We build upright research microscopes and need a mechanical stage that carries a glass slide under the objective and moves it in two horizontal directions.
Users scan slides for hours, note where they found something, and go back to it.

1. Volume is 2,000 a year. Factory cost, assembled, should be about 250 euros.
2. It takes slides of 76 x 26 x 1 mm (ISO 8037). Every point of the slide must reach the optical axis, and the slide must draw back 20 mm clear of the axis for oiling.
3. One hand, held low beside the stage, works both movements by knobs without looking. One knob turn moves the slide 20 to 45 mm. Each movement stays where it is left, and its drag can be adjusted.
4. Positions read to 0.2 mm or finer on both axes.
5. The slide is released with one hand, with less than 5 N. Its holder must not scrape the supporting face, and comes off without tools for larger specimens. The face measures at least 150 x 200 mm.
6. Within 15 mm of the axis, in any position, nothing but the slide stands more than 1.5 mm above the face.
7. The condenser, 74 mm in diameter, rises to 16 mm below the face. Its 24 mm tip goes higher and must stay unobstructed.
8. The stage sits on a flat carrier that ends 80 mm from the axis, held by four M4 screws from below on a 90 mm square. The face lies at most 45 mm above the carrier. Nothing hangs more than 105 mm below the face.
9. It turns at least 180 degrees about the axis, locks and frees by hand, and cannot lift off when freed.
10. It carries 20 N anywhere on the face. A finger force of 50 N at a knob's rim, against the end of travel, does no damage.
11. Mass is at most 2 kg, because the focus drive lifts it.
12. It works in a laboratory and is wiped clean. Play in the movements can be taken up.

The designer's answer:

The slide sets the travels. Along its 76 mm I need slightly more than 76 mm, and I take 78. Across it I need 26 mm to scan and 20 mm more to draw the glass clear, and I take 54. I call the long movement X and the other Y. The loads are a 20 N hand at the worst corner and 50 N at a knob's rim against a stop. With knobs of 22 and 28 mm that is 0.55 and 0.70 N m, and I design for 0.7 and 0.9.

**What has to move**

The obvious layout is three stacked plates, one for each movement and a base. A third plate of 226 x 171.5 mm, only 3.5 mm thick, weighs 0.37 kg in aluminium. My parts add up to 1.81 kg, so even after saving the 0.09 kg bar I would pass 2 kg. Instead the top plate moves in Y on the base, and a 20 x 8 mm bar sunk in the plate moves in X. The bar carries the holder, which pushes the glass over the plate. The light slot then only has to follow Y: 27 mm wide and 27 + 54 = 81 mm long. The slide bridges its width, and a chamfer lets the glass ride over the edge.

A solid top plate 14 mm thick would weigh about 1.4 kg. Both plates are therefore die-cast in A380 with ribbed pockets; the top plate's skin is 4 mm over most of them. At 2,000 a year this also avoids milling most of a block into chips. Casting asks for draft and even walls, and 0.5 mm of stock where seats and guides are milled.

**Guides that do not notice the hand**

Plain dovetails are cheap, but the Y drive sits at the front edge, 104 mm from the middle of the guides. On a 150 mm slide with friction of 0.2, a 20 N hand adds 4 / (1 - 2 x 0.2 x 104/150) = 5.5 N of drag, and the feel changes whenever the hand lifts. Bought crossed-roller rails would cure that but take too much of the 250 euros. I use 3 mm balls, twelve to a row, in two opposed rows per axis. Each ball runs on four tracks of hard spring wire, glued into the corners of milled grooves. The wire needs only cutting and grinding, with no quench to bend it.

The hand at the far front corner stands about 100 mm along Y from the middle of the balls. Tipping puts 20 x 100 x 33 / 10,300 = 6.4 N on an end ball, and direct load adds 2 N. At 45 degrees that makes about 12 N a contact. A knob against its stop is worse: I estimate 38 N, still to be tested.

One rail of each pair is loose. Small screws behind it push out the play, then its fixing screws are tightened. The brass cages travel half as far as the carriages, between pins that push them back if they creep. The rails and the bar are milled from extruded 6061 and anodised.

**Two movements in one hand**

A leadscrew would need a lead of at least 20 mm, so I use racks and pinions of module 0.5. Separate knob axes would make the hand search, so both knobs share one axis, hung outside the carrier. The X axle turns inside a hollow brass shaft and the Y barrel turns outside it.

The X pinion has 18 teeth, giving 28.3 mm a turn. It is 10 mm over its teeth, so it passes up through the 12 mm hole that takes the shaft. The same 18 teeth would not do for Y: their root circle is 7.75 mm and the barrel's bore is 8 mm. With 24 teeth the root is 10.75 mm and a turn gives 37.7 mm. The racks see 0.7/0.0045 = 156 N and 0.9/0.006 = 150 N at the stops, so racks, axle and barrel are 42CrMo4. Fixed pins stop both travels.

Each knob has a wave washer in its stack, squeezed by a threaded brass disc that sets the drag. The knobs are ABS, moulded on brass hubs so that the torque goes into metal.

Scales in 1 mm divisions cannot give 0.2 mm reliably by eye, so each gets a vernier of ten divisions over 9 mm. They are laser-engraved sheet. They measure the carriages directly, so gear backlash does not enter the reading.

**Holding glass below the objective**

A clip on top of the slide would eat the 1.5 mm. I grip the edges instead, with a fixed jaw and a swinging arm of 1 mm hard stainless sheet, carried 0.2 mm above the plate. Their tops stand at 1.2 mm. Both are laser-cut.

A torsion spring closes the arm: 1.1 mm wire, three turns of 13 mm. Its rate is 190,000 x 1.1^4 / (64 x 13 x 3) = 111 N mm per radian, or 1.95 per degree. It is wound 45 degrees on fitting and 25 more at full opening, so the finger pin, 40 mm out, needs 2.2 to 3.4 N. With friction I estimate up to 3.8 N. Two knurled screws fix the holder to the bar, and two dowels pressed into its underside place it.

**Turning without lifting**

A flange under the base turns in a ring bolted to the carrier. Two hand screws lock it. Their bare ends would dent the flange, so each pushes a brass shoe with a sloping end onto a 30 degree dovetail, which pulls the stage down on its seat. Half a turn frees it by 0.4 mm, and the shoes still reach 2.2 mm behind the rim. A spring pin across a flat on each shoe keeps it from rolling, and stops it 0.8 mm back even when the screw is right out.

**Assembly**

Stop pins and races go in first. The bar goes into the plate with its cages, then the X rail, which is set and tightened. The base follows in the same way. The shaft comes up from below with the axle inside, followed by barrel, Y rack, Y knob, friction discs and X knob. Each rack is pressed to its pinion at both ends and screwed tight; the X rack's screws are reached through a 3 mm hole in the plate. Scales, holder and mount come last. In the mount, the shoes are pushed aside for the flange, and their pins go in after it. Balls, dowels, washers, nuts and all but the knurled screws are bought.

**Checked against the request**

- Volume and cost: not costed. Die casting, wire races, laser-cut sheet and bought small parts serve both, but parts, tooling and assembly must be priced before release.
- Slide: met. Its ends pass the axis by 0.5 and 1.5 mm, and it draws back 26.5 mm clear.
- Knobs: coaxial for one hand, 28.3 and 37.7 mm a turn, met. Drag is adjustable; whether it holds every setting is to be tested.
- Reading: 0.1 mm, met. The holder's screws alone have 0.25 mm of play each way, and old readings might not hold after it has been off. Its two dowels therefore fit a hole and a short slot in the bar with 0.02 mm each way. They stand 48 mm apart, so at the slide's far edge, 76 mm off, that becomes 0.02 + 76 x 0.04/48 = 0.083 mm each way. After refitting, an old reading can thus be off by up to 2 x 0.083 = 0.17 mm. Without the holder only the bar stands up from the face, by 0.2 mm.
- Release force: about 3.8 N, to be tested.
- Scraping: to be tested. Groove tolerances can use up the 0.2 mm gap, so jaw and arm are checked with a feeler gauge. The tolerances must still be added up, and the lift raised if they need it; the objective leaves 0.3 mm for that.
- Holder off without tools: met. Face: met, level over 158 x 200 mm, with the Y scale and its vernier sunk 0.2 mm into it. A front that lay 1 mm lower round them would leave only 86 + 109 = 195 mm of length, and bevelled back corners only about 145 mm of width over 200 mm. So the back corners are filled out, and the bar's channel ends 6 mm before the back edge. The channel, 22 mm wide, is open behind the bar, and larger specimens bridge it.
- Objective: met. Jaw and arm stand at 1.2 mm; the next higher part stays 18.5 mm from the axis.
- Condenser: met, with an 82 mm bore, 14 mm to the plate's ribs, and 27 mm of slot at both ends of travel.
- Carrier: met. The screw pattern matches, the lock screws' heads begin 89 mm out, the knobs stay 123 mm out, the face is 36.5 mm up and the lowest point 94 mm down.
- Rotation: met, all the way round. Lifting off: met. If only the screws held the shoes, the stage could lift off with the screws out by more than about three turns. The pins stop each shoe where a screw eased by one turn would, and there it still reaches 2.2 - 0.4 = 1.8 mm behind the rim. The eased lock screws pass the Y rack by 4 mm.
- 20 N on the face: not shown yet when locked, and to be tested. The 12 N a contact leaves out preload, and its pressure of about 2,400 MPa must be checked against the wire's hardness, which is not set. When eased, a hand on the far corner can rock the stage until the shoes catch it. That stays open: the shoes need a light spring, or the buyer must be asked whether locking first will do.
- 50 N at the knobs: to be tested. The races are softer than bearing steel, and 38 N presses a ball on them with about 3,500 MPa. Either a wire that bears this is specified, or the load on the balls must come down.
- Mass: 1.81 kg, met.
- Wiping: coated or corrosion-resistant outer parts serve it, to be tested. The guides have no seals and their races are bare spring steel, so wipers or stainless wire must be settled. Play can be taken up: met.

Two more weak spots stay open. The arm pushes the slide only about 10 degrees toward the jaw's side pads, so the user lays it against them, unless the arm's edge is made steeper; the buyer has yet to be asked. The flange is aluminium running in aluminium, and relies on hard anodising and grease. The model's finish is only black anodised, so the hard coat must be specified and its wear tested.

design.py (build123d, millimetres) builds the pieces and their assembly, and ends with product, the parts list, where each made piece names the folder of its shop programs. Its other words: bodies: what moves as one, the first standing still; joins: how the copies of a body hold; joints: a tree, each at 0 in the pose drawn; after: joints that move first; holds_by: the pair that keeps a setting, or hand, or load; flexible: thin and springy; stops: copies that meet at the end of a range; couples: gears, screws, belts and cables; springs: their two ends; order: each copy with the way it comes from, and how far; show: about six seconds of the product at work; stands: false if it is held, hung or bolted down; mounted: what a wall, door or bench holds; comes_out: pulls right out; part_of: the larger machine; carries: the load of its use; yearly: how many are made in a year; spec: the ratings, loads, sizes and flows of such a product; aside: pushed off its place meanwhile. Part 1 of 2:

FILE: design.py
"""Mechanical XY stage for a microscope: X travel runs along y, Y travel along x, the optical axis is z."""
from functools import cache
from math import acos, asin, cos, degrees, pi, radians, sqrt, tan

from build123d import *

X_TRAVEL, Y_TRAVEL = (-33.5, 44.5), (-32, 22)
LIFT = 0.2  # bar and holder stand so far above the plate

# Metric screws: coarse pitch and clearance hole (ISO 273); a blind thread's depths are (tapped, drilled)
COARSE = {1.6: 0.35, 2: 0.4, 2.5: 0.45, 3: 0.5, 4: 0.7, 5: 0.8}
CLEARANCE = {1.6: 2, 2: 2.4, 3: 3.4, 4: 4.5}
EDGE, PLAY, SEAT_PLAY = 0.3, 0.04, 0.2  # edge break; running fit; round a glued strip

# Die castings
STOCK, DRAFT, CORE_DRAFT, WALL = 0.5, 2, 3, 3.5

# Top plate, from the optical axis and the top face; corners are (x, y, radius)
LEFT, RIGHT, BACK, FRONT, LOBE = -93.5, 78, -86, 128, 140
TOP_CORNERS = [(LEFT, LOBE, 1.5), (LEFT, BACK, 6), (RIGHT, BACK, 6), (RIGHT, 100, 8),
               (59, FRONT, 5), (-40, FRONT, 11), (-43.5, LOBE, 4)]
TOP_T, TOP_DEEP, SKIN = 14, 22, 4  # over the ribs, over the guide walls, over the pockets
STEP_DEPTH = 0.2  # the Y scale and its vernier lie so far under the face
RECESS_X, RECESS_DEPTH, SET_BACK = (-31, 51.5), 2.8, 1  # the edge stands back where the Y vernier passes
SLOT_W, SLOT_EDGE = 27, 0.4  # the chamfer lets slide and arm ride over the edge
SLOT_L, SLOT_X = SLOT_W + Y_TRAVEL[1] - Y_TRAVEL[0], -sum(Y_TRAVEL) / 2
PIN_HOLE, PIN_HOLE_D, PIN_HOLE_SINK, PIN_HOLE_DEPTH = (-57, 117), 1.5, 2.8, 1.4
LIP, LEDGE, SHALLOW, TROUGH, TROUGH_Y = -2.7, -8.5, -10.3, -11.5, 46  # floors of the X channel, and where the deepest begins
TROUGH_X, ISLAND_Y = -66, (-80, -50.5)  # the island runs from the channel's end, behind the holder's pivot nut, to the X rail
POCKET_COLUMNS, POCKET_ROWS = [(-54, 2), (5.5, 38), (41.5, 80)], [(-81, -41.5), (41.5, 73), (76.5, 111)]
TOP_POCKETS = [(*column, *row) for column in POCKET_COLUMNS for row in POCKET_ROWS] + [(-54, 80, -38, 38), (LEFT, -84.5, -81, -54)]
FRONT_POCKETS = [(x0, x1, 116, LOBE) for x0, x1 in [(-54, -20), (-16.5, 18), (21.5, 80)]]
LOBE_POCKETS = [(LEFT, -75, 116, LOBE), (-80, -57.5, 116, 121.5)]

# Ball guides: four triangular races to a row, bonded in the corners of their grooves with their wide faces toward the balls
BALL_D, GAP, RACE_LEG, RACE_BLUNT = 3, 1, 1.6, 0.1
RACE_L, X_RACE_L, Y_RACE_L = 109, 185, 150  # on bar and base; the outer races reach as far as a ball can go, wherever its cage has crept
RACE_WIRE, GROOVE_H, GROOVE_END_R = RACE_LEG - RACE_BLUNT, 3.5, 6
GROOVE_FLOOR = BALL_D / sqrt(2) + RACE_LEG - GROOVE_H / 2  # from the middle of the gap
GROOVE_DEPTH, ROLL_R = GROOVE_FLOOR - GAP / 2, BALL_D / 2 / sqrt(2)
BALLS, BALL_PITCH = 12, 6
BALL_X = [(n - (BALLS - 1) / 2) * BALL_PITCH for n in range(BALLS)]
CAGE_L, CAGE_H, CAGE_T, CAGE_HOLE = 82, 5.5, 0.5, 3.1
LUG_W, LUG, DENT = 0.8, [(1.6, 0), (1.4, 0.4), (1.6, 0.4), (1.9, 0)], [(1.9, 0), (2, -0.15), (2.5, -0.15), (2.8, 0)]  # staked over each ball
RAIL_GAP, TENSION_L = 1.5, 5  # behind a loose rail; its M2.5 tension screws, which are sealed with lacquer once it is screwed down
PIN_D, PIN_L, PIN_SEAT = 3, 6, 2.98  # stop pins, pressed to a gauge into reamed seats
CAGE_PLAY, CAGE_PIN_OUT = 1, 0.8  # each cage runs between two pins that stand out into the gap, and push it back if it has crept
X_CAGE_RUN, Y_CAGE_RUN = [CAGE_L + (end - start) / 2 + CAGE_PLAY for start, end in (X_TRAVEL, Y_TRAVEL)]
BAR_GROOVE_L, BASE_GROOVE_L = [run + 2 * PIN_D + 1 for run in (X_CAGE_RUN, Y_CAGE_RUN)]

# X bar and X rail
BAR_X, BAR_W, BAR_T, BAR_Y = -70, 20, 8, (-25, 175)
CHANNEL = (BAR_X - BAR_W / 2 - GAP, BAR_X + BAR_W / 2 + GAP)
X_RACE_Y, X_RACE_Z = LOBE - X_RACE_L / 2, LIFT - BAR_T / 2
BAR_RACE_Y, X_CAGE_Y = X_RACE_Y - sum(X_TRAVEL) / 2, X_RACE_Y - sum(X_TRAVEL) / 4
BAR_PINS = [BAR_RACE_Y + way * (X_CAGE_RUN + PIN_D) / 2 for way in (-1, 1)]
X_RAIL_Y = (ISLAND_Y[1] + 0.3, LOBE)
X_RAIL_W, X_RAIL_BROW, X_RAIL_SHORT = 7.5, 2.2, 5  # the rail's body under its brow
X_LIP = CHANNEL[0] - X_RAIL_W - RAIL_GAP
X_RAIL_SCREWS, X_RAIL_TAP = [(-85.5, -38 + 55 * i) for i in range(4)], (5.5, 6.4)
X_TENSION_Y, X_TENSION_Z = [-15 + 45 * i for i in range(4)], -5.5
SINK_D, SINK_DEPTH, CLEAR_D = 6.5, 2.2, 3.6  # for M3 button heads, with room to adjust
X_PIN, CAP_HEAD_D, BAR_TAP = (-74, 40), 3.8, (4.7, 5.5)
X_STOPS = [(X_PIN[0], X_PIN[1] - end - way * (PIN_D + CAP_HEAD_D) / 2) for end, way in zip(X_TRAVEL, (-1, 1))]

# Base plate and Y rail
BASE_W, BASE_Y, BASE_T, BASE_Z = 167, (-71.5, 111.5), 8, -22.5
OPENING_D, OPENING_CONE = 88, 3
LAND_D = 134  # the unbroken face that turns on the mount ring
BASE_POCKETS, BASE_MIDDLE_POCKET = [(34.5, 80, 72, 101), (34.5, 80, 2, 68), (40, 80, -61, -2)], (-27.5, 27.5, 50, 101)
Y_RACE_X, Y_RACE_Z = -7.5, BASE_Z + BASE_T / 2
BASE_RACE_X, Y_CAGE_X = Y_RACE_X + sum(Y_TRAVEL) / 2, Y_RACE_X + sum(Y_TRAVEL) / 4
BASE_PINS, BASE_PIN_DEPTH = [BASE_RACE_X + way * (Y_CAGE_RUN + PIN_D) / 2 for way in (-1, 1)], 6.5
Y_RAIL_L, Y_RAIL_W, Y_RAIL_R = Y_RACE_L, 8.5, 6
Y_WALL, Y_LIP = BASE_Y[1] + GAP, BASE_Y[0] - GAP - Y_RAIL_W - RAIL_GAP
Y_RAIL_SCREWS, Y_RAIL_TAP = [(-44 + 32 * i, -77) for i in range(4)], (7, 8.5)
Y_RAIL_AT = (Y_RACE_X, BASE_Y[0] - GAP)
Y_RAIL_HOLES = [(x - Y_RAIL_AT[0], y - Y_RAIL_AT[1]) for x, y in Y_RAIL_SCREWS]
Y_TENSION_X = [Y_RACE_X + 55 * i for i in (-1, 0, 1)]
Y_PIN, Y_PIN_OUT, STOP_SLOT_W, STOP_SLOT_DEPTH = (-31, 105), 2.5, 6, 3  # close to the rack's line
STOP_SLOT_L, STOP_SLOT_X = Y_TRAVEL[1] - Y_TRAVEL[0] + PIN_D, Y_PIN[0] - sum(Y_TRAVEL) / 2

# Racks and pinions; each rack is pressed to its pinion at one end and the other, and then screwed tight
MODULE, PRESSURE_ANGLE, BACKLASH, X_TEETH, Y_TEETH = 0.5, 20, 0.04, 18, 24
PITCH, RACK_T = pi * MODULE, 3
CONTROL = (-65.5, 130)
X_RACK_W, X_RACK_GAPS, X_RACK_SCREWS = 9, (-30, 23), [(30 * i, -5.5) for i in (-1, 0, 1)]
X_RACK_SINK = (4.5, 1.8)
Y_RACK_W, Y_RACK_GAPS, Y_RACK_SCREWS, Y_RACK_EYE = 11, (-16, 22), [(-12.5, 18), (12.5, 18)], 4  # its lug swings clear of the eased lock screws
X_RACK_AT, Y_RACK_AT = (CONTROL[0] - MODULE * X_TEETH / 2, CONTROL[1]), (CONTROL[0], CONTROL[1] - MODULE * Y_TEETH / 2)
BAR_RACK_HOLES = [(X_RACK_AT[0] + y, X_RACK_AT[1] + x) for x, y in X_RACK_SCREWS]
BASE_RACK_HOLES = [(Y_RACK_AT[0] - x, Y_RACK_AT[1] - y) for x, y in Y_RACK_SCREWS]
KEY_HOLE, KEY_HOLE_D = BAR_RACK_HOLES[1], 3  # in the top plate: each screw of the X rack passes over it when it is opposite the pinion
SPACER_L = 5

# Coaxial control: heights from the top face, downward through the two friction stacks
X_PINION_Z, X_PINION_W, Y_PINION_W = -8.1, 3.5, 4
AXLE_D, JOURNAL_D, BARREL_D, BARREL_L = 5, 8, 12, 30  # the barrel's wall bears the knob's set screw and stays free on the journal
RUN_OUT_D, RUN_OUT_Z = 10.5, -10  # the barrel's neck behind its pinion, where the hob runs out
SPIGOT_D, SPIGOT_PITCH, RELIEF_D, RELIEF_W, HEX_AF, HEX_T = 12, 1, 10.5, 1.5, 14, 3.5
COLLAR_D, COLLAR_L, COLLAR_PLAY, COLLAR_SEAT = 12.5, 2, 0.03, 2.5  # the plain collar that centres the shaft in its bored seat
WASHER3, WASHER4, WASHER5, WASHER8 = (3.2, 7, 0.5), (4.3, 9, 0.8), (5.3, 10, 1), (8.4, 16, 1.6)
X_WAVE, Y_WAVE = (5.1, 9, 0.15, 2), (8.1, 13.8, 0.15, 3)  # bore, outside, thickness, waves
WAVE_GAP, WAVE_FREE = 0.7, 1
DISC_D, DISC_T, DISC_PITCH, DISC_GAP = 18, 5, 0.75, 0.6
DISC_SCREW_L, NYLON_TIP = 4, (1.6, 1)  # the soft tip spares the shaft's thread
SHAFT_Z = X_PINION_Z - X_PINION_W - WASHER5[2]
BARREL_Z = -TOP_DEEP - HEX_T - WASHER8[2]
Y_DISC_Z = BARREL_Z - BARREL_L - WASHER8[2] - WAVE_GAP - DISC_T
X_DISC_Z = Y_DISC_Z - DISC_GAP - DISC_T
X_KNOB_Z = X_DISC_Z - WASHER5[2] - WAVE_GAP - WASHER4[2]
SPIGOT_L, SHAFT_L, DISC_THREAD_L = SHAFT_Z + TOP_DEEP, -TOP_DEEP - X_DISC_Z - 0.5, 11
AXLE_L, STUB_D, STUB_AF, STUB_L, STUD_L = X_PINION_Z - X_KNOB_Z - WASHER4[2], 4.2, 3.1, 8, 7.5
AXLE_END = -AXLE_L - STUB_L - STUD_L
KNOB_WALL, KNOB_DRAFT, FLUTE_DEPTH = 2.5, 1, 0.5
Y_KNOB_Z, Y_KNOB_D, Y_KNOB_L, Y_FLUTES = -60, 28, 17, 48
X_KNOB_D, X_KNOB_L, X_FLUTES = 22, 20, 40
X_KNOB_BORE = X_KNOB_D - 2 * KNOB_WALL
X_HUB_D, X_HUB_L, Y_HUB_D, Y_HUB_L = 9, 9, 15, 8  # each knob is moulded on a knurled and grooved brass hub, which takes its nut or set screw
HUB_WALL, HUB_GROOVE, HUB_SQUARE, Y_RING_D, Y_RING_L = 2, (2, 0.5), STUB_AF + 0.1, 22, 5.5
Y_SET_Z = Y_KNOB_L + Y_RING_L / 2
BARREL_FLAT, BARREL_FLAT_W, BARREL_FLAT_Z = 5.65, 4, Y_KNOB_Z + Y_SET_Z - BARREL_Z  # for the set screw, between two shoulders
CAP_T, CAP_PLUG, CAP_RING_D = 1.5, 3, X_KNOB_BORE + 0.6  # the soft plug's ring is squeezed into the knob
TOP = -X_KNOB_Z + X_KNOB_L + CAP_T  # the top face above the floor

# Scales: ticks as (place, length) along the reading edge, engraved through the dark coat to the bright metal
SCALE_T, TICK_W, TICK_DEPTH = 0.8, 0.2, 0.3
X_SCALE_ZERO, X_SCALE = 52, (-3.5, 88, 8)  # from, to, width
Y_SCALE_AT, Y_SCALE = (39, 121.7), (-7.2, 64.8, 11.5)
X_VERNIER_Y, X_VERNIER_L, X_VERNIER_W, X_VERNIER_R, READ_GAP = 90, 16, 8, 3.5, 0.2
TAB_X, TAB_W, TAB_T, TAB_R, TAB_REACH, TAB_FOOT = 4.5, 15.5, 1.2, 1.2, 8, 28.5
TAB_H = -STEP_DEPTH - BASE_Z + TAB_T
TAB_SCREWS, TAB_HOLE_D, TAB_TAP = [(-4, -16.5), (4, -16.5)], 2.8, (4.5, 5.5)  # with room to set the reading gap
TAB_AT, X_VERNIER_AT = (TAB_X, Y_SCALE_AT[1] + READ_GAP), Location((CHANNEL[0] + READ_GAP, X_VERNIER_Y), -90)
BASE_TAB_HOLES = [(TAB_AT[0] + x, TAB_AT[1] + y) for x, y in TAB_SCREWS]
X_TICKS = [(n, 2.6 if n % 10 == 0 else 2.1 if n % 5 == 0 else 1.4) for n in range(87)]
Y_TICKS = [(n, 2.6 if n % 10 == 0 else 2.1 if n % 5 == 0 else 1.4) for n in range(-2, 61)]
VERNIER_TICKS = [(0.9 * n, 2.6 if n % 5 == 0 else 1.7) for n in range(-5, 6)]
ZERO_DOT, ZERO_DOT_D = VERNIER_TICKS[-1], 1.2  # at the end of the X vernier's first tick

# Slide holder, from the arm's pivot and the underside; it takes ISO 8037 slides, 76 x 26 x 1
PIVOT = (-72.5, -37.5)
BODY_X, BODY_Y, BODY_T, BODY_BEVEL = (-17.5, 13.5), (-12.5, 84.5), 9.5, 4
BODY_CORNERS = [(BODY_X[1], BODY_Y[0], 0.5), (BODY_X[1], BODY_Y[1], 0.5), (-6, BODY_Y[1], 6), (BODY_X[0], 64, 8),
                (BODY_X[0], 8, 8), (-6, BODY_Y[0], 6)]
THUMBS, DISH_D, SEAT_D, SEAT_Z = [(-2, 24), (-2, 64)], 22, 13, 4.5
BAR_THUMB_HOLES = [(PIVOT[0] + x, PIVOT[1] + y) for x, y in THUMBS]
DOWELS, DOWEL_OUT, DOWEL_SEAT = [(2, 32), (2, 80)], 2.5, 4  # pins pressed into the body's underside, which place it on the bar
BAR_DOWEL_HOLES, DOWEL_DEPTH, DOWEL_SLOT = [(PIVOT[0] + x, PIVOT[1] + y) for x, y in DOWELS], 3.5, 3.5  # a round hole and a short slot
THUMB_D, THUMB_H, THUMB_RIBS, COIN_SLOT = 10.2, 6, 34, (2, 1.5)
THUMB_M, THUMB_L, THUMB_NECK = 4, 11, 2
JAW_T, LEAF_T, STRIP_W, STRIP_END = 1, 0.8, 9, 32  # jaw and arm pass under an objective's rim
STANDOFF_D, LEAF_Z = 5, 3  # the leaf lies on two standoffs that are riveted into the jaw
STRIP_Y, LEAF_SCREW_X, JAW_SCREW_X, LEAF_MOUTH = (15.5, 80), 8.5, 29, (2, 2)
LEAF_SCREWS = [(LEAF_SCREW_X, y) for y in (STRIP_Y[0], sum(STRIP_Y) / 2, STRIP_Y[1])]
JAW_SCREWS = [(JAW_SCREW_X, y) for y in STRIP_Y]
SPINE_X, REBATE, REBATE_R, HEEL_WALL = (6, 12.5), (5.5, 9.5), 2.5, 10.5
TOE, JAW_BACK, JAW_EDGE, PAD_X, JAW_END, STOP_Y = (49, -1.7), 25.5, 49, 52, 94, 70.5
JAW_CORNERS = [(JAW_BACK, BODY_Y[1], 0.5), (JAW_BACK, 1.7, 0.5), (TOE[0] - 1.5, TOE[1], 0), (PAD_X, TOE[1], 0.8), (PAD_X, 8, 0.5),
               (JAW_EDGE, 8, 0.8), (JAW_EDGE, 56.5, 0.8), (PAD_X, 56.5, 0.5), (PAD_X, 65.5, 0.5), (JAW_EDGE, 65.5, 0.8),
               (JAW_EDGE, 73.3, 1), (57, 73.3, 1), (57, STOP_Y, 0.5), (JAW_END, STOP_Y, 2.5), (JAW_END, BODY_Y[1], 2.5)]
ARM_R, ARM_SPAN, ARM_BACK, ARM_HUB = 102, (-24, 37), [(113, 8), (72, -13.5), (26, -20)], (-8.5, -7)
FINGER, SPUR_R, FINGER_D, FINGER_H = (28.5, -28), 3, 5.5, 7
PEG_HOLE, RIVET_D = 3, 4  # for the finger pin and the standoffs
ARM_OPEN, HEEL_AT, HEEL_R = 25, 12, 1.5
HEEL = Vector(HEEL_AT, 0).rotate(Axis.Z, 180 - degrees(asin((HEEL_WALL - HEEL_R) / HEEL_AT)) + ARM_OPEN)
PIVOT_D, PIVOT_RING_D, PIVOT_H, WELL_D, POST_SEAT = 17, 11, 13.5, 18.5, (6, 2.5)
SLEEVE_D, SLEEVE_PLAY, TENON_D, TENON_AF, TENON_PLAY, PIVOT_BORE = 7, 0.08, 5.5, 4.4, 0.3, 3.2  # with room for both coats
SHIM, PIVOT_WAVE = (7.1, 16, 0.5), (7.1, 11, 0.2, 2)  # the wave washer lifts the cap, and so holds the arm level against the wide shim
ARM_ROOM = JAW_T + SHIM[2]
BOSS_D, BOSS_Z, WELL_Z = 11.4, 6, 3.2  # half of the spring's mandrel is the body's and half the cap's, so neither end turn rubs
SPRING_D, COIL_R, COILS, COIL_PITCH, COIL_Z, HOOK_R, HOOK_L, PRELOAD = 1.1, 6.5, 3, 1.2, 4.5, 1.8, 1, 45
HOOK_HOLE_D, HOOK_HOLE_DEPTH, BODY_HOOK, CAP_HOOK = 1.4, 2, (COIL_R, HOOK_R), (COIL_R, -HOOK_R)

# Rotating mount, from the underside of the base
FLANGE_BORE, FLANGE_D, FLANGE_T, REGISTER_H, FLANGE_SINK = 82, 118, 12, 2, 4
NECK_D, NECK_Z, DOVETAIL = 112, -5.5, 30
PILOT_D, REGISTER_D = FLANGE_D - 0.15, OPENING_D - 0.12  # with room for the hard coat
FLANGE_SCREWS = [(x, y) for x in (-36, 36) for y in (-36, 36)]
RING_D, RING_T, MOUNT_HOLES, MOUNT_TAP = 142, 14, [(x, y) for x in (-45, 45) for y in (-45, 45)], (8, 11)  # M4 for the stand
LOCK_D, LOCK_HEAD_D, LOCK_HEAD_L, LOCK_RIBS = 5, 8, 21, 28
LOCK_Z, LOCK_SHANK, LOCK_THREAD, LOCK_TAP = -8, 25, 14, 8
SHOE_D, SHOE_L, TIP_D = 4, 6.5, 3.8  # a brass shoe lies flat on the dovetail, and the screw's end pushes it
SHOE_X = NECK_D / 2 + (NECK_Z - LOCK_Z) * tan(radians(DOVETAIL))
LOCK_X, LOCK_EASE = SHOE_X + SHOE_L, 180  # half a turn frees the stage, which the shoes still retain
SHOE_BACK = COARSE[LOCK_D] * LOCK_EASE / 360
SHOE_PIN_D, SHOE_PIN_WALL, SHOE_PIN_L, SHOE_PIN_MOUTH = 1.5, 0.3, 10, (2, 3)  # an ISO 8752 spring pin stands across each shoe's side
SHOE_PIN_X, SHOE_FLAT, SHOE_FLAT_PLAY = 61.7, 1, 0.05  # the shoe's flat runs along the pin, which keeps it from rolling
SHOE_TRAVEL = (-0.5, 0.8)  # the flat's shoulders keep it captive: inward past the clamping place, outward while it still holds the flange down
SHOE_ASIDE = 2.8  # lets the flange in, before the shoe's pin is fitted
SHOE_FLAT_L, SHOE_FLAT_Z = SHOE_TRAVEL[1] - SHOE_TRAVEL[0] + SHOE_PIN_D, SHOE_PIN_X - SHOE_X - sum(SHOE_TRAVEL) / 2
SHOE_PINS = [(way * SHOE_PIN_X, way * (SHOE_FLAT + SHOE_FLAT_PLAY + SHOE_PIN_D / 2)) for way in (1, -1)]
KNURL_MODULE = 0.3  # the straight knurl of the screw heads is hobbed as a fine serration

CUT, KEEP = Mode.SUBTRACT, Mode.INTERSECT
UP, DOWN = (Align.CENTER, Align.CENTER, Align.MIN), (Align.CENTER, Align.CENTER, Align.MAX)


def level(z):
    return Plane.XY.offset(z)


def outline(corners):
    """A polygon from (x, y, corner radius)."""
    with BuildSketch() as sketch:
        Polygon(*[c[:2] for c in corners], align=None)
        for x, y, r in corners:
            if r:
                fillet(sketch.vertices().sort_by_distance((x, y, 0))[0], r)
    return sketch.sketch


def patch(x0, x1, y0, y1, r=0):
    return outline([(x0, y0, r), (x1, y0, r), (x1, y1, r), (x0, y1, r)])


def inset(corners, wall):
    """The inside of a rim, with sharp corners."""
    return offset(outline([(x, y, 0) for x, y, _ in corners]), -wall, kind=Kind.INTERSECTION, mode=Mode.PRIVATE)


def circle(d):
    return Face(Wire.make_circle(d / 2))

def turned(profile):
    """A solid of revolution about z, from (diameter, z)."""
    with BuildPart() as part:
        with BuildSketch(Plane.XZ):
            Polygon(*[(d / 2, z) for d, z in profile], align=None)
        revolve(axis=Axis.Z)
    return part.part


def bore(points, d, z0, z1):
    """Cuts upright holes from z0 to z1."""
    with Locations(*[(x, y, (z0 + z1) / 2) for x, y in points]):
        Cylinder(d / 2, abs(z1 - z0), mode=CUT)


def blind_threads(points, d, face, depths):
    """Cuts threads upward from a face, and the tap drill's holes beyond them."""
    for size, depth in zip((d, d - COARSE[d]), depths):
        bore(points, size, face, face + depth)


def side_bore(mouth, way, d, depth):
    with Locations(Plane(mouth, z_dir=way)):
        Cylinder(d / 2, depth, align=UP, mode=CUT)

def race_groove(x, y, z, angle, length):
    """The groove for two races, from the middle of its mouth; at angle 0 it runs along x and deepens toward +y."""
    with BuildPart() as groove:
        with BuildSketch(Location((x, y, z), angle)):
            with Locations((0, GROOVE_DEPTH - GROOVE_END_R)):
                SlotCenterToCenter(length, 2 * GROOVE_END_R)
            split(bisect_by=Plane.XZ, keep=Keep.BOTTOM)
        extrude(amount=GROOVE_H / 2, both=True)
    return groove.part


def ribbed(d, depth, count):
    """The section of a fluted knob."""
    corners = [Vector(d / 2 - depth * (k == 2), 0).rotate(Axis.Z, (n + (-0.15, 0.15, 0.5)[k]) * 360 / count) for n in range(count) for k in range(3)]
    return Face(Wire.make_polygon(corners))


def toothed(teeth, module=MODULE):
    """The section of an involute pinion or serration."""
    r = module * teeth / 2
    base, root, tip = r * cos(radians(PRESSURE_ANGLE)), r - 1.25 * module, r + module

    def involute(radius):
        a = acos(min(base / radius, 1))
        return tan(a) - a

    def flank(radius, side, n):
        half = (pi * module / 2 - BACKLASH) / (2 * r) + involute(r) - involute(radius)
        return Vector(radius, 0).rotate(Axis.Z, 360 * n / teeth + side * degrees(half))

    with BuildSketch() as sketch:
        with BuildLine():
            for n in range(teeth):
                for side in (-1, 1):
                    Line(flank(root, side, n), flank(base, side, n))
                    ThreePointArc(*[flank(radius, side, n) for radius in (base, r + module / 5, tip)])
                RadiusArc(flank(tip, 1, n), flank(tip, -1, n), tip)
                RadiusArc(flank(root, -1, n + 1), flank(root, 1, n), root)
        make_face()
    return sketch.sketch


def rack_gaps(first, last):
    """Tooth gaps along x, on the pitch line y = 0 and open toward +y; gap 0 lies at the origin."""
    half = [(PITCH / 4 + y * tan(radians(PRESSURE_ANGLE)), y) for y in (-1.25 * MODULE, 1.1 * MODULE)]
    with BuildSketch() as sketch:
        with Locations(*[(n * PITCH, 0) for n in range(first, last + 1)]):
            Polygon(*half, *[(-x, y) for x, y in half[::-1]], align=None)
    return sketch.sketch


def rack_ends(gaps):
    return round((gaps[0] - 0.75) * PITCH, 1), round((gaps[1] + 0.75) * PITCH, 1)


def ticks(marks):
    with BuildSketch() as sketch:
        for x, length in marks:
            with Locations((x, length / 2)):
                Rectangle(TICK_W, length)
    return sketch.sketch


def pockets(cells, inside, lands, z0, z1, r=2):
    """Drafted pockets from z0 up to z1: the cells (x0, x1, y0, y1) within an outline, less the lands."""
    with BuildPart() as part:
        with BuildSketch(level(z0)) as plan:
            for cell in cells:
                add(patch(*cell))
            add(inside, mode=KEEP)
            for land in lands:
                add(land, mode=CUT)
            fillet(plan.vertices(), r)
        extrude(amount=z1 - z0, dir=(0, 0, 1), taper=CORE_DRAFT)
        fillet(part.edges().group_by(Axis.Z)[-1], 1)
    return part.part


def core_pin(d, z0, z1):
    with BuildPart() as pin:
        with BuildSketch(level(z0)):
            Circle(d / 2)
        extrude(amount=z1 - z0, taper=CORE_DRAFT)
        fillet(pin.edges().sort_by(Axis.Z)[-1], 0.6)
    return pin.part


def sunk(plan, floor, angle):
    """A drafted hollow in the top face of the casting."""
    with BuildPart() as hollow:
        with BuildSketch(level(-STOCK)):
            add(plan)
        extrude(amount=STOCK - floor, taper=angle)
        fillet(hollow.edges().group_by(Axis.Z)[-1], 0.5)
        mirror(about=Plane.XY, mode=Mode.REPLACE)
    return hollow.part


def channel_floors():
    """The four floors of the X channel, each with its plan."""
    (left, right), (tail, nose) = CHANNEL, ISLAND_Y
    return [(LIP, patch(LEFT - 10, right, nose, LOBE + 10)),
            (LEDGE, outline([(left, tail, 5.5), (right, tail, 5.5), (right, LOBE + 10, 0), (X_LIP, LOBE + 10, 0), (X_LIP, nose, 5.5), (left, nose, 1)])),
            (SHALLOW, patch(left, TROUGH_X, nose, LOBE + 16, 5.5)),
            (TROUGH, patch(left, TROUGH_X, TROUGH_Y, LOBE + 16, 5.5))]


@cache
def top_form():
    """The top plate as the upper die forms it."""
    with BuildPart() as form:
        with BuildSketch(level(-TOP_DEEP - STOCK)):
            offset(outline(TOP_CORNERS), (TOP_DEEP + STOCK) * tan(radians(DRAFT)))
        extrude(amount=TOP_DEEP + 2 * STOCK, dir=(0, 0, 1), taper=DRAFT)
        fillet(form.edges().group_by(Axis.Z)[-1], 1.2)
        x, y = Y_SCALE_AT
        seat = patch(x - Y_SCALE[1] - 0.8, x - Y_SCALE[0] + 0.8, y - Y_SCALE[2] - 0.8, FRONT, 2.3)
        recess = patch(*RECESS_X, y - 0.5, LOBE, 2.5)
        add(sunk(seat, -STEP_DEPTH - SCALE_T, 10), mode=CUT)
        add(sunk(recess, -RECESS_DEPTH, 8), mode=CUT)
        add(sunk(patch(RECESS_X[0] + 1, RECESS_X[1] - 1, FRONT - SET_BACK, LOBE, 2.5), -TOP_DEEP - 2, DRAFT), mode=CUT)
        for floor, plan in channel_floors():
            add(sunk(offset(plan, -STOCK, kind=Kind.INTERSECTION, mode=Mode.PRIVATE), floor + STOCK, CORE_DRAFT), mode=CUT)
    return form.part


@cache
def top_cores():
    """What the lower die keeps hollow: the base's passage, the pockets between the ribs, and the light slot."""
    inside = inset(TOP_CORNERS, WALL)
    bottom, ribs = -TOP_DEEP - STOCK, -TOP_T - STOCK
    with BuildPart() as cores:
        with BuildSketch(level(bottom)):
            add(patch(LEFT - 10, RIGHT + 10, Y_LIP + 0.3, Y_WALL - 0.3))
        extrude(amount=ribs - bottom, taper=CORE_DRAFT)
        fillet(cores.edges().group_by(Axis.Z)[-1].filter_by(Axis.X), 0.6)
        add(pockets(TOP_POCKETS, inside, [patch(x - 3, x + 3, BACK, y + 3) for x, y in Y_RAIL_SCREWS], ribs, -SKIN))
        add(pockets(FRONT_POCKETS, inside, [], bottom, -SKIN - 1.5))
        add(pockets(LOBE_POCKETS, inside, [], bottom, STOCK - TOP_T))
        with BuildSketch(level(-SKIN)), Locations((SLOT_X, 0)):
            spread = 2 * SKIN * tan(radians(CORE_DRAFT))
            SlotOverall(SLOT_L + spread, SLOT_W + spread)
        extrude(amount=SKIN + STOCK, taper=CORE_DRAFT)
        with Locations(CONTROL):
            add(core_pin(SPIGOT_D - 2, bottom, STOCK - TOP_T))
    return cores.part


def make_top_plate():
    with BuildPart() as plate:
        add(top_form())
        add(top_cores(), mode=CUT)
        split(bisect_by=level(0), keep=Keep.BOTTOM)
        split(bisect_by=level(-TOP_DEEP), keep=Keep.TOP)
        for floor, plan in channel_floors():
            with BuildSketch(level(floor)):
                add(plan)
            extrude(amount=-floor, dir=(0, 0, 1), mode=CUT)
        with BuildSketch(level(-TOP_T)):
            add(patch(LEFT - 10, RIGHT + 10, Y_LIP, Y_WALL))
        extrude(amount=-TOP_DEEP, mode=CUT)
        with BuildSketch(level(-TOP_T)), Locations((STOP_SLOT_X, Y_PIN[1])):
            SlotOverall(STOP_SLOT_L, STOP_SLOT_W)
        extrude(amount=STOP_SLOT_DEPTH, mode=CUT)
        add(race_groove(CHANNEL[1], X_RACE_Y, X_RACE_Z, -90, X_RACE_L), mode=CUT)
        add(race_groove(Y_RACE_X, Y_WALL, Y_RACE_Z, 0, Y_RACE_L), mode=CUT)
        chamfer(plate.faces().sort_by_distance((SLOT_X, SLOT_W, 0))[0].inner_wires()[0].edges(), SLOT_EDGE)
        bore([CONTROL], SPIGOT_D, -TOP_DEEP, 0)
        bore([CONTROL], COLLAR_D, -TOP_DEEP, COLLAR_SEAT - TOP_DEEP)
        bore([KEY_HOLE], KEY_HOLE_D, -TOP_DEEP, 0)
        bore([X_PIN], PIN_SEAT, -TOP_T, 0)
        bore(X_RAIL_SCREWS, CLEAR_D, -TOP_T, 0)
        bore(X_RAIL_SCREWS, SINK_D, -TOP_T, SINK_DEPTH - TOP_T)
        blind_threads(Y_RAIL_SCREWS, 3, -TOP_T, Y_RAIL_TAP)
        with Locations(PIN_HOLE):
            CounterSinkHole(PIN_HOLE_D / 2, PIN_HOLE_SINK / 2, PIN_HOLE_DEPTH, 90)
        for y in X_TENSION_Y:
            side_bore((X_LIP, y, X_TENSION_Z), (-1, 0, 0), 2.5, TENSION_L)
        for x in Y_TENSION_X:
            side_bore((x, Y_LIP, Y_RACE_Z), (0, -1, 0), 2.5, TENSION_L)
    return plate.part


def base_corners(stock):
    half = [(BASE_W / 2 - 9, BASE_Y[0] - stock, 1.5), (BASE_W / 2, -53, 5), (BASE_W / 2, BASE_Y[1] + stock, 10)]
    return half + [(-x, y, r) for x, y, r in half[::-1]]


@cache
def base_form():
    """The base plate as the upper die forms it, from the optical axis and the underside."""
    with BuildPart() as form:
        with BuildSketch(level(-STOCK)):
            add(outline(base_corners(STOCK)))
        extrude(amount=BASE_T + STOCK, dir=(0, 0, 1), taper=DRAFT)
        fillet(form.edges().group_by(Axis.Z)[-1], 0.6)
        throat = OPENING_D - 2 * STOCK
        add(turned([(0, -STOCK), (throat - 0.5, -STOCK), (throat, BASE_T - OPENING_CONE - STOCK),
                    (OPENING_D + 2 * OPENING_CONE, BASE_T), (0, BASE_T)]), mode=CUT)
    return form.part


@cache
def base_cores():
    """The pockets between the ribs, round the flange's seat and inside it."""
    inside = inset(base_corners(0), 5)
    cells = [*BASE_POCKETS, *[(-x1, -x0, y0, y1) for x0, x1, y0, y1 in BASE_POCKETS], BASE_MIDDLE_POCKET]
    with BuildPart() as cores:
        add(pockets(cells, inside, [circle(LAND_D)], -STOCK, BASE_T - WALL))
        sector = pockets([(4, 70, 4, 70)], circle(FLANGE_D + 6), [circle(OPENING_D + 8)], -STOCK, BASE_T - WALL)
        with PolarLocations(0, 4, 45):
            add(sector)
    return cores.part


def make_base_plate():
    with BuildPart() as base:
        add(base_form())
        add(base_cores(), mode=CUT)
        with BuildSketch():
            add(patch(-BASE_W, BASE_W, *BASE_Y))
            Circle(OPENING_D / 2, mode=CUT)
        extrude(amount=BASE_T, mode=KEEP)
        for y, way in zip(BASE_Y, (1, -1)):
            add(race_groove(BASE_RACE_X, y, BASE_T / 2, 90 - way * 90, BASE_GROOVE_L), mode=CUT)
            for x in BASE_PINS:
                side_bore((x, y, BASE_T / 2), (0, way, 0), PIN_SEAT, BASE_PIN_DEPTH)
        bore(FLANGE_SCREWS + BASE_RACK_HOLES, 3, 0, BASE_T)
        blind_threads(BASE_TAB_HOLES, 2, 0, TAB_TAP)
        bore([Y_PIN], PIN_SEAT, 0, BASE_T)
    return base.part


def bar_outline():
    return patch(BAR_X - BAR_W / 2, BAR_X + BAR_W / 2, *BAR_Y, 1)


def x_vernier_outline():
    end, r = X_VERNIER_L / 2, X_VERNIER_R
    return outline([(-end, 0, 0), (end, 0, 0), (end, X_VERNIER_W, r), (-end, X_VERNIER_W, r)])


def make_x_bar():
    with BuildPart() as bar:
        with BuildSketch():
            add(bar_outline())
        extrude(amount=-BAR_T)
        chamfer(bar.edges().group_by(Axis.Z)[-1], EDGE)
        with BuildSketch(X_VERNIER_AT):
            offset(x_vernier_outline(), SEAT_PLAY)
        extrude(amount=-SCALE_T, mode=CUT)
        for side in (-1, 1):
            add(race_groove(BAR_X + side * BAR_W / 2, BAR_RACE_Y, -BAR_T / 2, side * 90, BAR_GROOVE_L), mode=CUT)
        for y in BAR_PINS:
            side_bore((BAR_X - BAR_W / 2, y, -BAR_T / 2), (1, 0, 0), PIN_SEAT, BAR_W)
        bore(BAR_THUMB_HOLES, THUMB_M, -BAR_T, 0)
        bore(BAR_DOWEL_HOLES[:1], PIN_D + PLAY, -DOWEL_DEPTH, 0)
        with BuildSketch(), Locations(BAR_DOWEL_HOLES[1]):
            SlotOverall(DOWEL_SLOT, PIN_D + PLAY, 90)
        extrude(amount=-DOWEL_DEPTH, mode=CUT)
        blind_threads(BAR_RACK_HOLES + X_STOPS, 2, -BAR_T, BAR_TAP)
    return bar.part


def x_rail_outlines():
    """The brow that covers the lip, the body under it, and the seat of the scale."""
    return (patch(LEFT, CHANNEL[0], *X_RAIL_Y, 1), patch(CHANNEL[0] - X_RAIL_W, CHANNEL[0], X_RAIL_Y[0] + X_RAIL_SHORT, LOBE, 1),
            patch(CHANNEL[0] - X_SCALE[2] - SEAT_PLAY, BAR_X, X_SCALE_ZERO + X_SCALE[0] - SEAT_PLAY, LOBE + 5, 1.7))


def make_x_rail():
    brow, body, seat = x_rail_outlines()
    with BuildPart() as rail:
        extrude(brow, -X_RAIL_BROW)
        chamfer(rail.edges().group_by(Axis.Z)[-1], EDGE)
        with BuildSketch(level(LEDGE)):
            add(body)
        extrude(amount=-LEDGE - X_RAIL_BROW)
        extrude(seat, -SCALE_T, mode=CUT)
        add(race_groove(CHANNEL[0], X_RACE_Y, X_RACE_Z, 90, X_RACE_L), mode=CUT)
        blind_threads(X_RAIL_SCREWS, 3, LEDGE, X_RAIL_TAP)
    return rail.part


def y_rail_outline():
    end = Y_RAIL_L / 2
    return outline([(-end, -Y_RAIL_W, Y_RAIL_R), (end, -Y_RAIL_W, Y_RAIL_R), (end, 0, 0.5), (-end, 0, 0.5)])


def make_y_rail():
    with BuildPart() as rail:
        extrude(y_rail_outline(), TOP_T - TOP_DEEP)
        add(race_groove(0, 0, Y_RACE_Z + TOP_T, 180, Y_RACE_L), mode=CUT)
        bore(Y_RAIL_HOLES, CLEAR_D, TOP_T - TOP_DEEP, 0)
    return rail.part


def make_race(length=RACE_L):
    """Along x, from the corner of its groove."""
    with BuildPart() as race:
        with BuildSketch(Plane.YZ):
            Polygon((-RACE_BLUNT, 0), (-RACE_WIRE, 0), (-RACE_WIRE, -RACE_BLUNT), (-RACE_BLUNT, -RACE_WIRE), (0, -RACE_WIRE), (0, -RACE_BLUNT), align=None)
        extrude(amount=length / 2, both=True)
    return race.part


def make_x_race():
    return make_race(X_RACE_L)


def make_y_race():
    return make_race(Y_RACE_L)


def cage_blank():
    with BuildPart() as blank:
        with BuildSketch():
            RectangleRounded(CAGE_L, CAGE_H, 1)
        extrude(amount=CAGE_T / 2, both=True)
        bore([(x, 0) for x in BALL_X], CAGE_HOLE, -CAGE_T, CAGE_T)
    return blank.part


def make_cage():
    """With two lugs staked up from each face over every ball, which stays free to roll."""
    with BuildPart() as cage:
        add(cage_blank())
        for section, mode in ((LUG, Mode.ADD), (DENT, CUT)):
            with BuildSketch(Plane.XZ):
                with Locations(*[(x, 0) for x in BALL_X]):
                    Polygon(*[(x, CAGE_T / 2 + z) for x, z in section], align=None)
                mirror(about=Plane.YZ)
                mirror(about=Plane.XZ)
            extrude(amount=LUG_W / 2, both=True, mode=mode)
    return cage.part


def make_x_rack():
    with BuildPart() as rack:
        with BuildSketch():
            add(patch(*rack_ends(X_RACK_GAPS), MODULE - X_RACK_W, MODULE))
            add(rack_gaps(*X_RACK_GAPS), mode=CUT)
        extrude(amount=RACK_T)
        with Locations(*[(x, y, RACK_T) for x, y in X_RACK_SCREWS]):
            CounterBoreHole(CLEARANCE[2] / 2, X_RACK_SINK[0] / 2, X_RACK_SINK[1])
    return rack.part


def y_rack_blank():
    """From the pitch line, with the teeth toward -y and a lug for the screws behind them."""
    (x0, x1), back = rack_ends(Y_RACK_GAPS), Y_RACK_W - MODULE
    (a, y), (b, _) = Y_RACK_SCREWS
    left, right, top, r = a - Y_RACK_EYE, b + Y_RACK_EYE, y + Y_RACK_EYE, Y_RACK_EYE
    return outline([(x0, -MODULE, 0), (x1, -MODULE, 0), (x1, back, 2.5), (right, back, 2), (right, top, r), (left, top, r), (left, back, 2), (x0, MODULE * 4, 2)])


def make_y_rack():
    with BuildPart() as rack:
        with BuildSketch():
            add(y_rack_blank())
            add(mirror(rack_gaps(*Y_RACK_GAPS), Plane.XZ, mode=Mode.PRIVATE), mode=CUT)
        extrude(amount=RACK_T)
        bore(Y_RACK_SCREWS, CLEAR_D, 0, RACK_T)
    return rack.part


SHAFT_PROFILE = [(JOURNAL_D - 1.2, -SHAFT_L), (JOURNAL_D - PLAY, 0.6 - SHAFT_L), (JOURNAL_D - PLAY, -HEX_T)]
COLLAR_PROFILE = [(SPIGOT_D, COLLAR_L), (COLLAR_D - COLLAR_PLAY, COLLAR_L - 0.4), (COLLAR_D - COLLAR_PLAY, 0)]


def make_support_shaft():
    with BuildPart() as shaft:
        add(turned([(0, -SHAFT_L), *SHAFT_PROFILE, *COLLAR_PROFILE[::-1], (RELIEF_D, COLLAR_L), (RELIEF_D, COLLAR_L + RELIEF_W),
                    (SPIGOT_D, COLLAR_L + RELIEF_W), (SPIGOT_D, SPIGOT_L - 0.7), (SPIGOT_D - 1.4, SPIGOT_L), (0, SPIGOT_L)]))
        with BuildSketch():
            RegularPolygon(HEX_AF / 2, 6, major_radius=False)
        extrude(amount=-HEX_T)
        Hole(AXLE_D / 2)
    return shaft.part

AXLE_PROFILE = [(2.4, AXLE_END), (3, AXLE_END + 0.3), (3, -AXLE_L - STUB_L), (STUB_D, -AXLE_L - STUB_L), (STUB_D, -AXLE_L),
                (AXLE_D - PLAY, -AXLE_L), (AXLE_D - PLAY, -X_PINION_W)]

def make_x_axle():
    with BuildPart() as axle:
        add(turned([(0, AXLE_END), *AXLE_PROFILE, (0, -X_PINION_W)]))
        extrude(toothed(X_TEETH), X_PINION_W, dir=(0, 0, -1))
        with Locations((0, 0, -AXLE_L)), PolarLocations(STUB_AF, 4):
            Box(STUB_AF, 2 * STUB_AF, STUB_L, align=DOWN, mode=CUT)
    return axle.part


BARREL_PROFILE = [(BARREL_D - 0.6, -BARREL_L), (BARREL_D - PLAY, 0.3 - BARREL_L), (BARREL_D - PLAY, -Y_PINION_W)]


def make_y_barrel():
    with BuildPart() as barrel:
        neck = [(BARREL_D - PLAY, RUN_OUT_Z), (RUN_OUT_D, RUN_OUT_Z), (RUN_OUT_D, -Y_PINION_W)]
        add(turned([(0, -BARREL_L), *BARREL_PROFILE[:-1], *neck, (0, -Y_PINION_W)]))
        extrude(toothed(Y_TEETH), Y_PINION_W, dir=(0, 0, -1))
        with Locations((BARREL_FLAT + BARREL_D / 2, 0, BARREL_FLAT_Z)):
            Box(BARREL_D, BARREL_D, BARREL_FLAT_W, mode=CUT)
        Hole(JOURNAL_D / 2)
    return barrel.part


def make_friction_disc():
    with BuildPart() as disc:
        Cylinder(DISC_D / 2, DISC_T, align=UP)
        chamfer(disc.edges().filter_by(GeomType.CIRCLE), EDGE)
        Hole(JOURNAL_D / 2)
        side_bore((0, 0, DISC_T / 2), (1, 0, 0), 2.5, DISC_D)
    return disc.part


def drafted(d, length):
    return d - 2 * length * tan(radians(KNOB_DRAFT))


def grip(d, length, flutes):
    """A fluted, drafted drum with a plain band at its foot, standing on z = 0."""
    with BuildPart() as drum:
        for z in (0, length):
            with BuildSketch(level(z)):
                add(ribbed(drafted(d, z), FLUTE_DEPTH, flutes))
        loft(ruled=True)
        Cone(d / 2 + 0.05, drafted(d, KNOB_WALL) / 2 + 0.05, KNOB_WALL, align=UP)
    return drum.part


def hub(d, top, length):
    """What a knob is moulded round: a drum with a groove at its middle."""
    (width, depth), middle = HUB_GROOVE, top - length / 2
    groove = [(d, middle - width / 2), (d - 2 * depth, middle - width / 2), (d - 2 * depth, middle + width / 2), (d, middle + width / 2)]
    return turned([(0, top - length), (d, top - length), *groove, (d, top), (0, top)])


def knob_core(bore_d, top, hub_d, hub_l, plain=0):
    """The hollow of a knob, round the boss that holds its hub; the first of it may be plain, for a cap."""
    web, end, boss = top - KNOB_WALL, top - hub_l, hub_d + 2 * HUB_WALL
    with BuildPart() as core:
        add(turned([(0, 0), (bore_d, 0), *[(bore_d, plain)] * (plain > 0), (drafted(bore_d, web - plain), web), (boss, web),
                    (drafted(boss, web - end), end), (0, end)]))
        fillet(core.edges().group_by(Axis.Z)[-1], 0.7)
    return core.part


def y_knob_core():
    return knob_core(Y_KNOB_D - 2 * KNOB_WALL, Y_KNOB_L, Y_HUB_D, Y_HUB_L)


def make_y_knob():
    with BuildPart() as knob:
        add(grip(Y_KNOB_D, Y_KNOB_L, Y_FLUTES))
        add([y_knob_core(), hub(Y_HUB_D, Y_KNOB_L, Y_HUB_L)], mode=CUT)
    return knob.part


Y_RING_PROFILE = [(Y_RING_D, Y_KNOB_L), (Y_RING_D, Y_KNOB_L + Y_RING_L - EDGE), (Y_RING_D - 2 * EDGE, Y_KNOB_L + Y_RING_L)]


def make_y_hub():
    """Its ring stands above the knob, and takes the set screw."""
    with BuildPart() as part:
        add(hub(Y_HUB_D, Y_KNOB_L, Y_HUB_L))
        add(turned([(0, Y_KNOB_L), *Y_RING_PROFILE, (0, Y_KNOB_L + Y_RING_L)]))
        bore([(0, 0)], BARREL_D, 0, Y_KNOB_L + Y_RING_L)
        side_bore((0, 0, Y_SET_Z), (1, 0, 0), 2.5, Y_RING_D)
    return part.part


def x_knob_core():
    return knob_core(X_KNOB_BORE, X_KNOB_L, X_HUB_D, X_HUB_L, CAP_PLUG)


def make_x_knob():
    with BuildPart() as knob:
        add(grip(X_KNOB_D, X_KNOB_L, X_FLUTES))
        add([x_knob_core(), hub(X_HUB_D, X_KNOB_L, X_HUB_L)], mode=CUT)
    return knob.part


def make_x_hub():
    """The nut clamps it against the axle's shoulder, metal on metal."""
    with BuildPart() as part:
        add(hub(X_HUB_D, X_KNOB_L, X_HUB_L))
        with BuildSketch():
            Rectangle(HUB_SQUARE, HUB_SQUARE)
        extrude(amount=X_KNOB_L, mode=CUT)
    return part.part


def knob_cap_form():
    rim = X_KNOB_D - 2 * FLUTE_DEPTH
    return turned([(0, CAP_T), (rim - 1, CAP_T), (rim - 0.1, CAP_T - 0.5), (rim, 0), (X_KNOB_BORE, 0), (CAP_RING_D, -CAP_PLUG / 2),
                   (X_KNOB_BORE - 0.3, -CAP_PLUG), (0, -CAP_PLUG)])


def knob_cap_core():
    d = X_KNOB_BORE - 2 * CAP_T
    with BuildPart() as core:
        Cone(d / 2 + 0.1, d / 2, CAP_PLUG, align=DOWN)
        fillet(core.edges().sort_by(Axis.Z)[-1], 0.6)
    return core.part


def make_knob_cap():
    with BuildPart() as cap:
        add(knob_cap_form())
        add(knob_cap_core(), mode=CUT)
    return cap.part


def x_scale_outline():
    x0, x1, w = X_SCALE
    return outline([(x0, 0, 0), (x1, 0, 0.5), (x1, w, 0), (x0, w, 1.5)])


def y_scale_outline():
    x0, x1, w = Y_SCALE
    return outline([(x0, 0, 0), (x1, 0, 0), (x1, w, 1.8), (x0, w, 1.8)])


def graduated(plan, marks):
    with BuildPart() as strip:
        extrude(plan, -SCALE_T)
        extrude(ticks(marks), -TICK_DEPTH, mode=CUT)
    return strip.part


def make_x_scale():
    return graduated(x_scale_outline(), X_TICKS)


def make_y_scale():
    return graduated(y_scale_outline(), Y_TICKS)


def make_x_vernier():
    with BuildPart() as vernier:
        add(graduated(x_vernier_outline(), VERNIER_TICKS))
        bore([ZERO_DOT], ZERO_DOT_D, -TICK_DEPTH, 0)
    return vernier.part


def make_y_vernier():
    """A strip bent round the edge of the top plate, from its reading edge."""
    inner, foot, r = TAB_REACH - TAB_T, TAB_REACH - TAB_FOOT, TAB_R + TAB_T
    with BuildPart() as tab:
        with BuildSketch(Plane.YZ):
            add(outline([(0, 0, 0), (0, -TAB_T, 0), (inner, -TAB_T, TAB_R), (inner, TAB_T - TAB_H, TAB_R), (foot, TAB_T - TAB_H, 0),
                         (foot, -TAB_H, 0), (TAB_REACH, -TAB_H, r), (TAB_REACH, 0, r)]))
        extrude(amount=TAB_W / 2, both=True)
        extrude(ticks(VERNIER_TICKS), -TICK_DEPTH, mode=CUT)
        bore(TAB_SCREWS, TAB_HOLE_D, -TAB_H, TAB_T - TAB_H)
    return tab.part


def leaf_rebate():
    return patch(REBATE[0], BODY_X[1] + 5, REBATE[1], BODY_Y[1] + 5, REBATE_R)


def make_holder_body():
    with BuildPart() as body:
        extrude(outline(BODY_CORNERS), BODY_T)
        chamfer(body.edges().group_by(Axis.Z)[-1], EDGE)
        with BuildSketch(Plane.XZ), Locations((BODY_X[1], BODY_T)):
            RegularPolygon(BODY_BEVEL, 4)
        extrude(amount=BODY_Y[1], both=True, mode=CUT)
        extrude(patch(*BODY_X, BODY_Y[0], HEEL_WALL), ARM_ROOM, mode=CUT)
        extrude(leaf_rebate(), LEAF_Z + LEAF_T, mode=CUT)
        with Locations(*THUMBS):
            add(turned([(0, SEAT_Z), (SEAT_D, SEAT_Z), (SEAT_D, BODY_T - (DISH_D - SEAT_D) / 2), (DISH_D, BODY_T), (0, BODY_T)]), mode=CUT)
        bore(THUMBS, CLEARANCE[THUMB_M], 0, SEAT_Z)
        bore(DOWELS, PIN_SEAT, 0, DOWEL_SEAT)
        add(turned([(0, 0), (SLEEVE_D, 0), (SLEEVE_D, BOSS_Z), (BOSS_D, BOSS_Z), (BOSS_D, WELL_Z), (WELL_D, WELL_Z),
                    (WELL_D, BODY_T), (0, BODY_T)]), mode=CUT)
        bore([BODY_HOOK], HOOK_HOLE_D, 0, WELL_Z)
        bore(LEAF_SCREWS, 1.6, 0, BODY_T)
        bore(LEAF_SCREWS, LEAF_MOUTH[0], BODY_T - LEAF_MOUTH[1], BODY_T)
    return body.part


def knurled_head(d, length, ribs):
    with BuildPart() as head:
        Cylinder(d / 2, length, align=UP)
        chamfer(head.edges().filter_by(GeomType.CIRCLE), EDGE)
        extrude(toothed(ribs, KNURL_MODULE), length, mode=KEEP)
    return head.part


THUMB_PROFILE = [(THUMB_M - 1, -THUMB_L), (THUMB_M, 0.5 - THUMB_L), (THUMB_M, 0)]


def make_thumbscrew():
    with BuildPart() as screw:
        add(knurled_head(THUMB_D, THUMB_H, THUMB_RIBS))
        add(turned([(0, -THUMB_L), *THUMB_PROFILE, (0, 0)]))
        with Locations((0, 0, THUMB_H)):
            Box(2 * THUMB_D, *COIN_SLOT, align=DOWN, mode=CUT)
    return screw.part


def rivet_holes(points):
    with Locations(*[Plane(at, z_dir=(0, 0, -1)) for at in points]):
        CounterSinkHole(PEG_HOLE / 2, RIVET_D / 2, counter_sink_angle=90)


def make_jaw():
    with BuildPart() as jaw:
        extrude(outline(JAW_CORNERS), JAW_T)
        rivet_holes(JAW_SCREWS)
    return jaw.part


def make_jaw_leaf():
    (a0, a1), (b0, b1) = [(y - STRIP_W / 2, y + STRIP_W / 2) for y in STRIP_Y]
    with BuildPart() as leaf:
        extrude(outline([(SPINE_X[0], a0, 0.5), (STRIP_END, a0, 1.5), (STRIP_END, a1, 1.5), (SPINE_X[1], a1, 0.8), (SPINE_X[1], b0, 0.8),
                         (STRIP_END, b0, 1.5), (STRIP_END, b1, 1.5), (SPINE_X[0], b1, 0.5)]), LEAF_T)
        bore(LEAF_SCREWS + JAW_SCREWS, CLEARANCE[1.6], 0, LEAF_T)
    return leaf.part


def arm_outline():
    with BuildSketch() as sketch:
        with BuildLine():
            edge = CenterArc((TOE[0], TOE[1] + ARM_R), ARM_R, 270 + ARM_SPAN[0], ARM_SPAN[1] - ARM_SPAN[0])
            spur, heel = CenterArc(FINGER, SPUR_R, 236, 160), CenterArc(HEEL, HEEL_R, 90, 108)
            Line(edge @ 1, ARM_BACK[0])
            ThreePointArc(*ARM_BACK)
            Line(ARM_BACK[2], spur @ 1)
            Polyline(spur @ 0, ARM_HUB, heel @ 1)
            Line(heel @ 0, edge @ 0)
        make_face()
        for corner, r in [(edge @ 1, 1), (ARM_BACK[0], 0.8), (ARM_BACK[2], 0.8), (ARM_HUB, 4)]:
            fillet(sketch.vertices().sort_by_distance(Vector(corner))[0], r)
        add(tenon(TENON_PLAY), mode=CUT)
    return sketch.sketch


def tenon(play):
    with BuildSketch() as sketch:
        Circle((TENON_D + play) / 2)
        Rectangle(2 * TENON_D, TENON_AF + play, mode=KEEP)
    return sketch.sketch


def make_arm():
    with BuildPart() as arm:
        extrude(arm_outline(), JAW_T, dir=(0, 0, 1))
        rivet_holes([FINGER])
    return arm.part


PEG_D = PEG_HOLE - PLAY
RIVET_PROFILE = [(RIVET_D, -JAW_T), (PEG_D, (RIVET_D - PEG_D) / 2 - JAW_T)]  # a peg, riveted flush into its countersink
FINGER_PROFILE = [(PEG_D, 0), (FINGER_D, 0), (FINGER_D, FINGER_H - 0.6), (FINGER_D - 1.2, FINGER_H)]
STANDOFF_H = LEAF_Z - JAW_T
STANDOFF_PROFILE = [(PEG_D, 0), (STANDOFF_D, 0), (STANDOFF_D, STANDOFF_H), (1.6, STANDOFF_H)]


def make_finger_pin():
    return turned([(0, -JAW_T), *RIVET_PROFILE, *FINGER_PROFILE, (0, FINGER_H)])


def make_standoff():
    return turned([(1.6, -JAW_T), *RIVET_PROFILE, *STANDOFF_PROFILE])
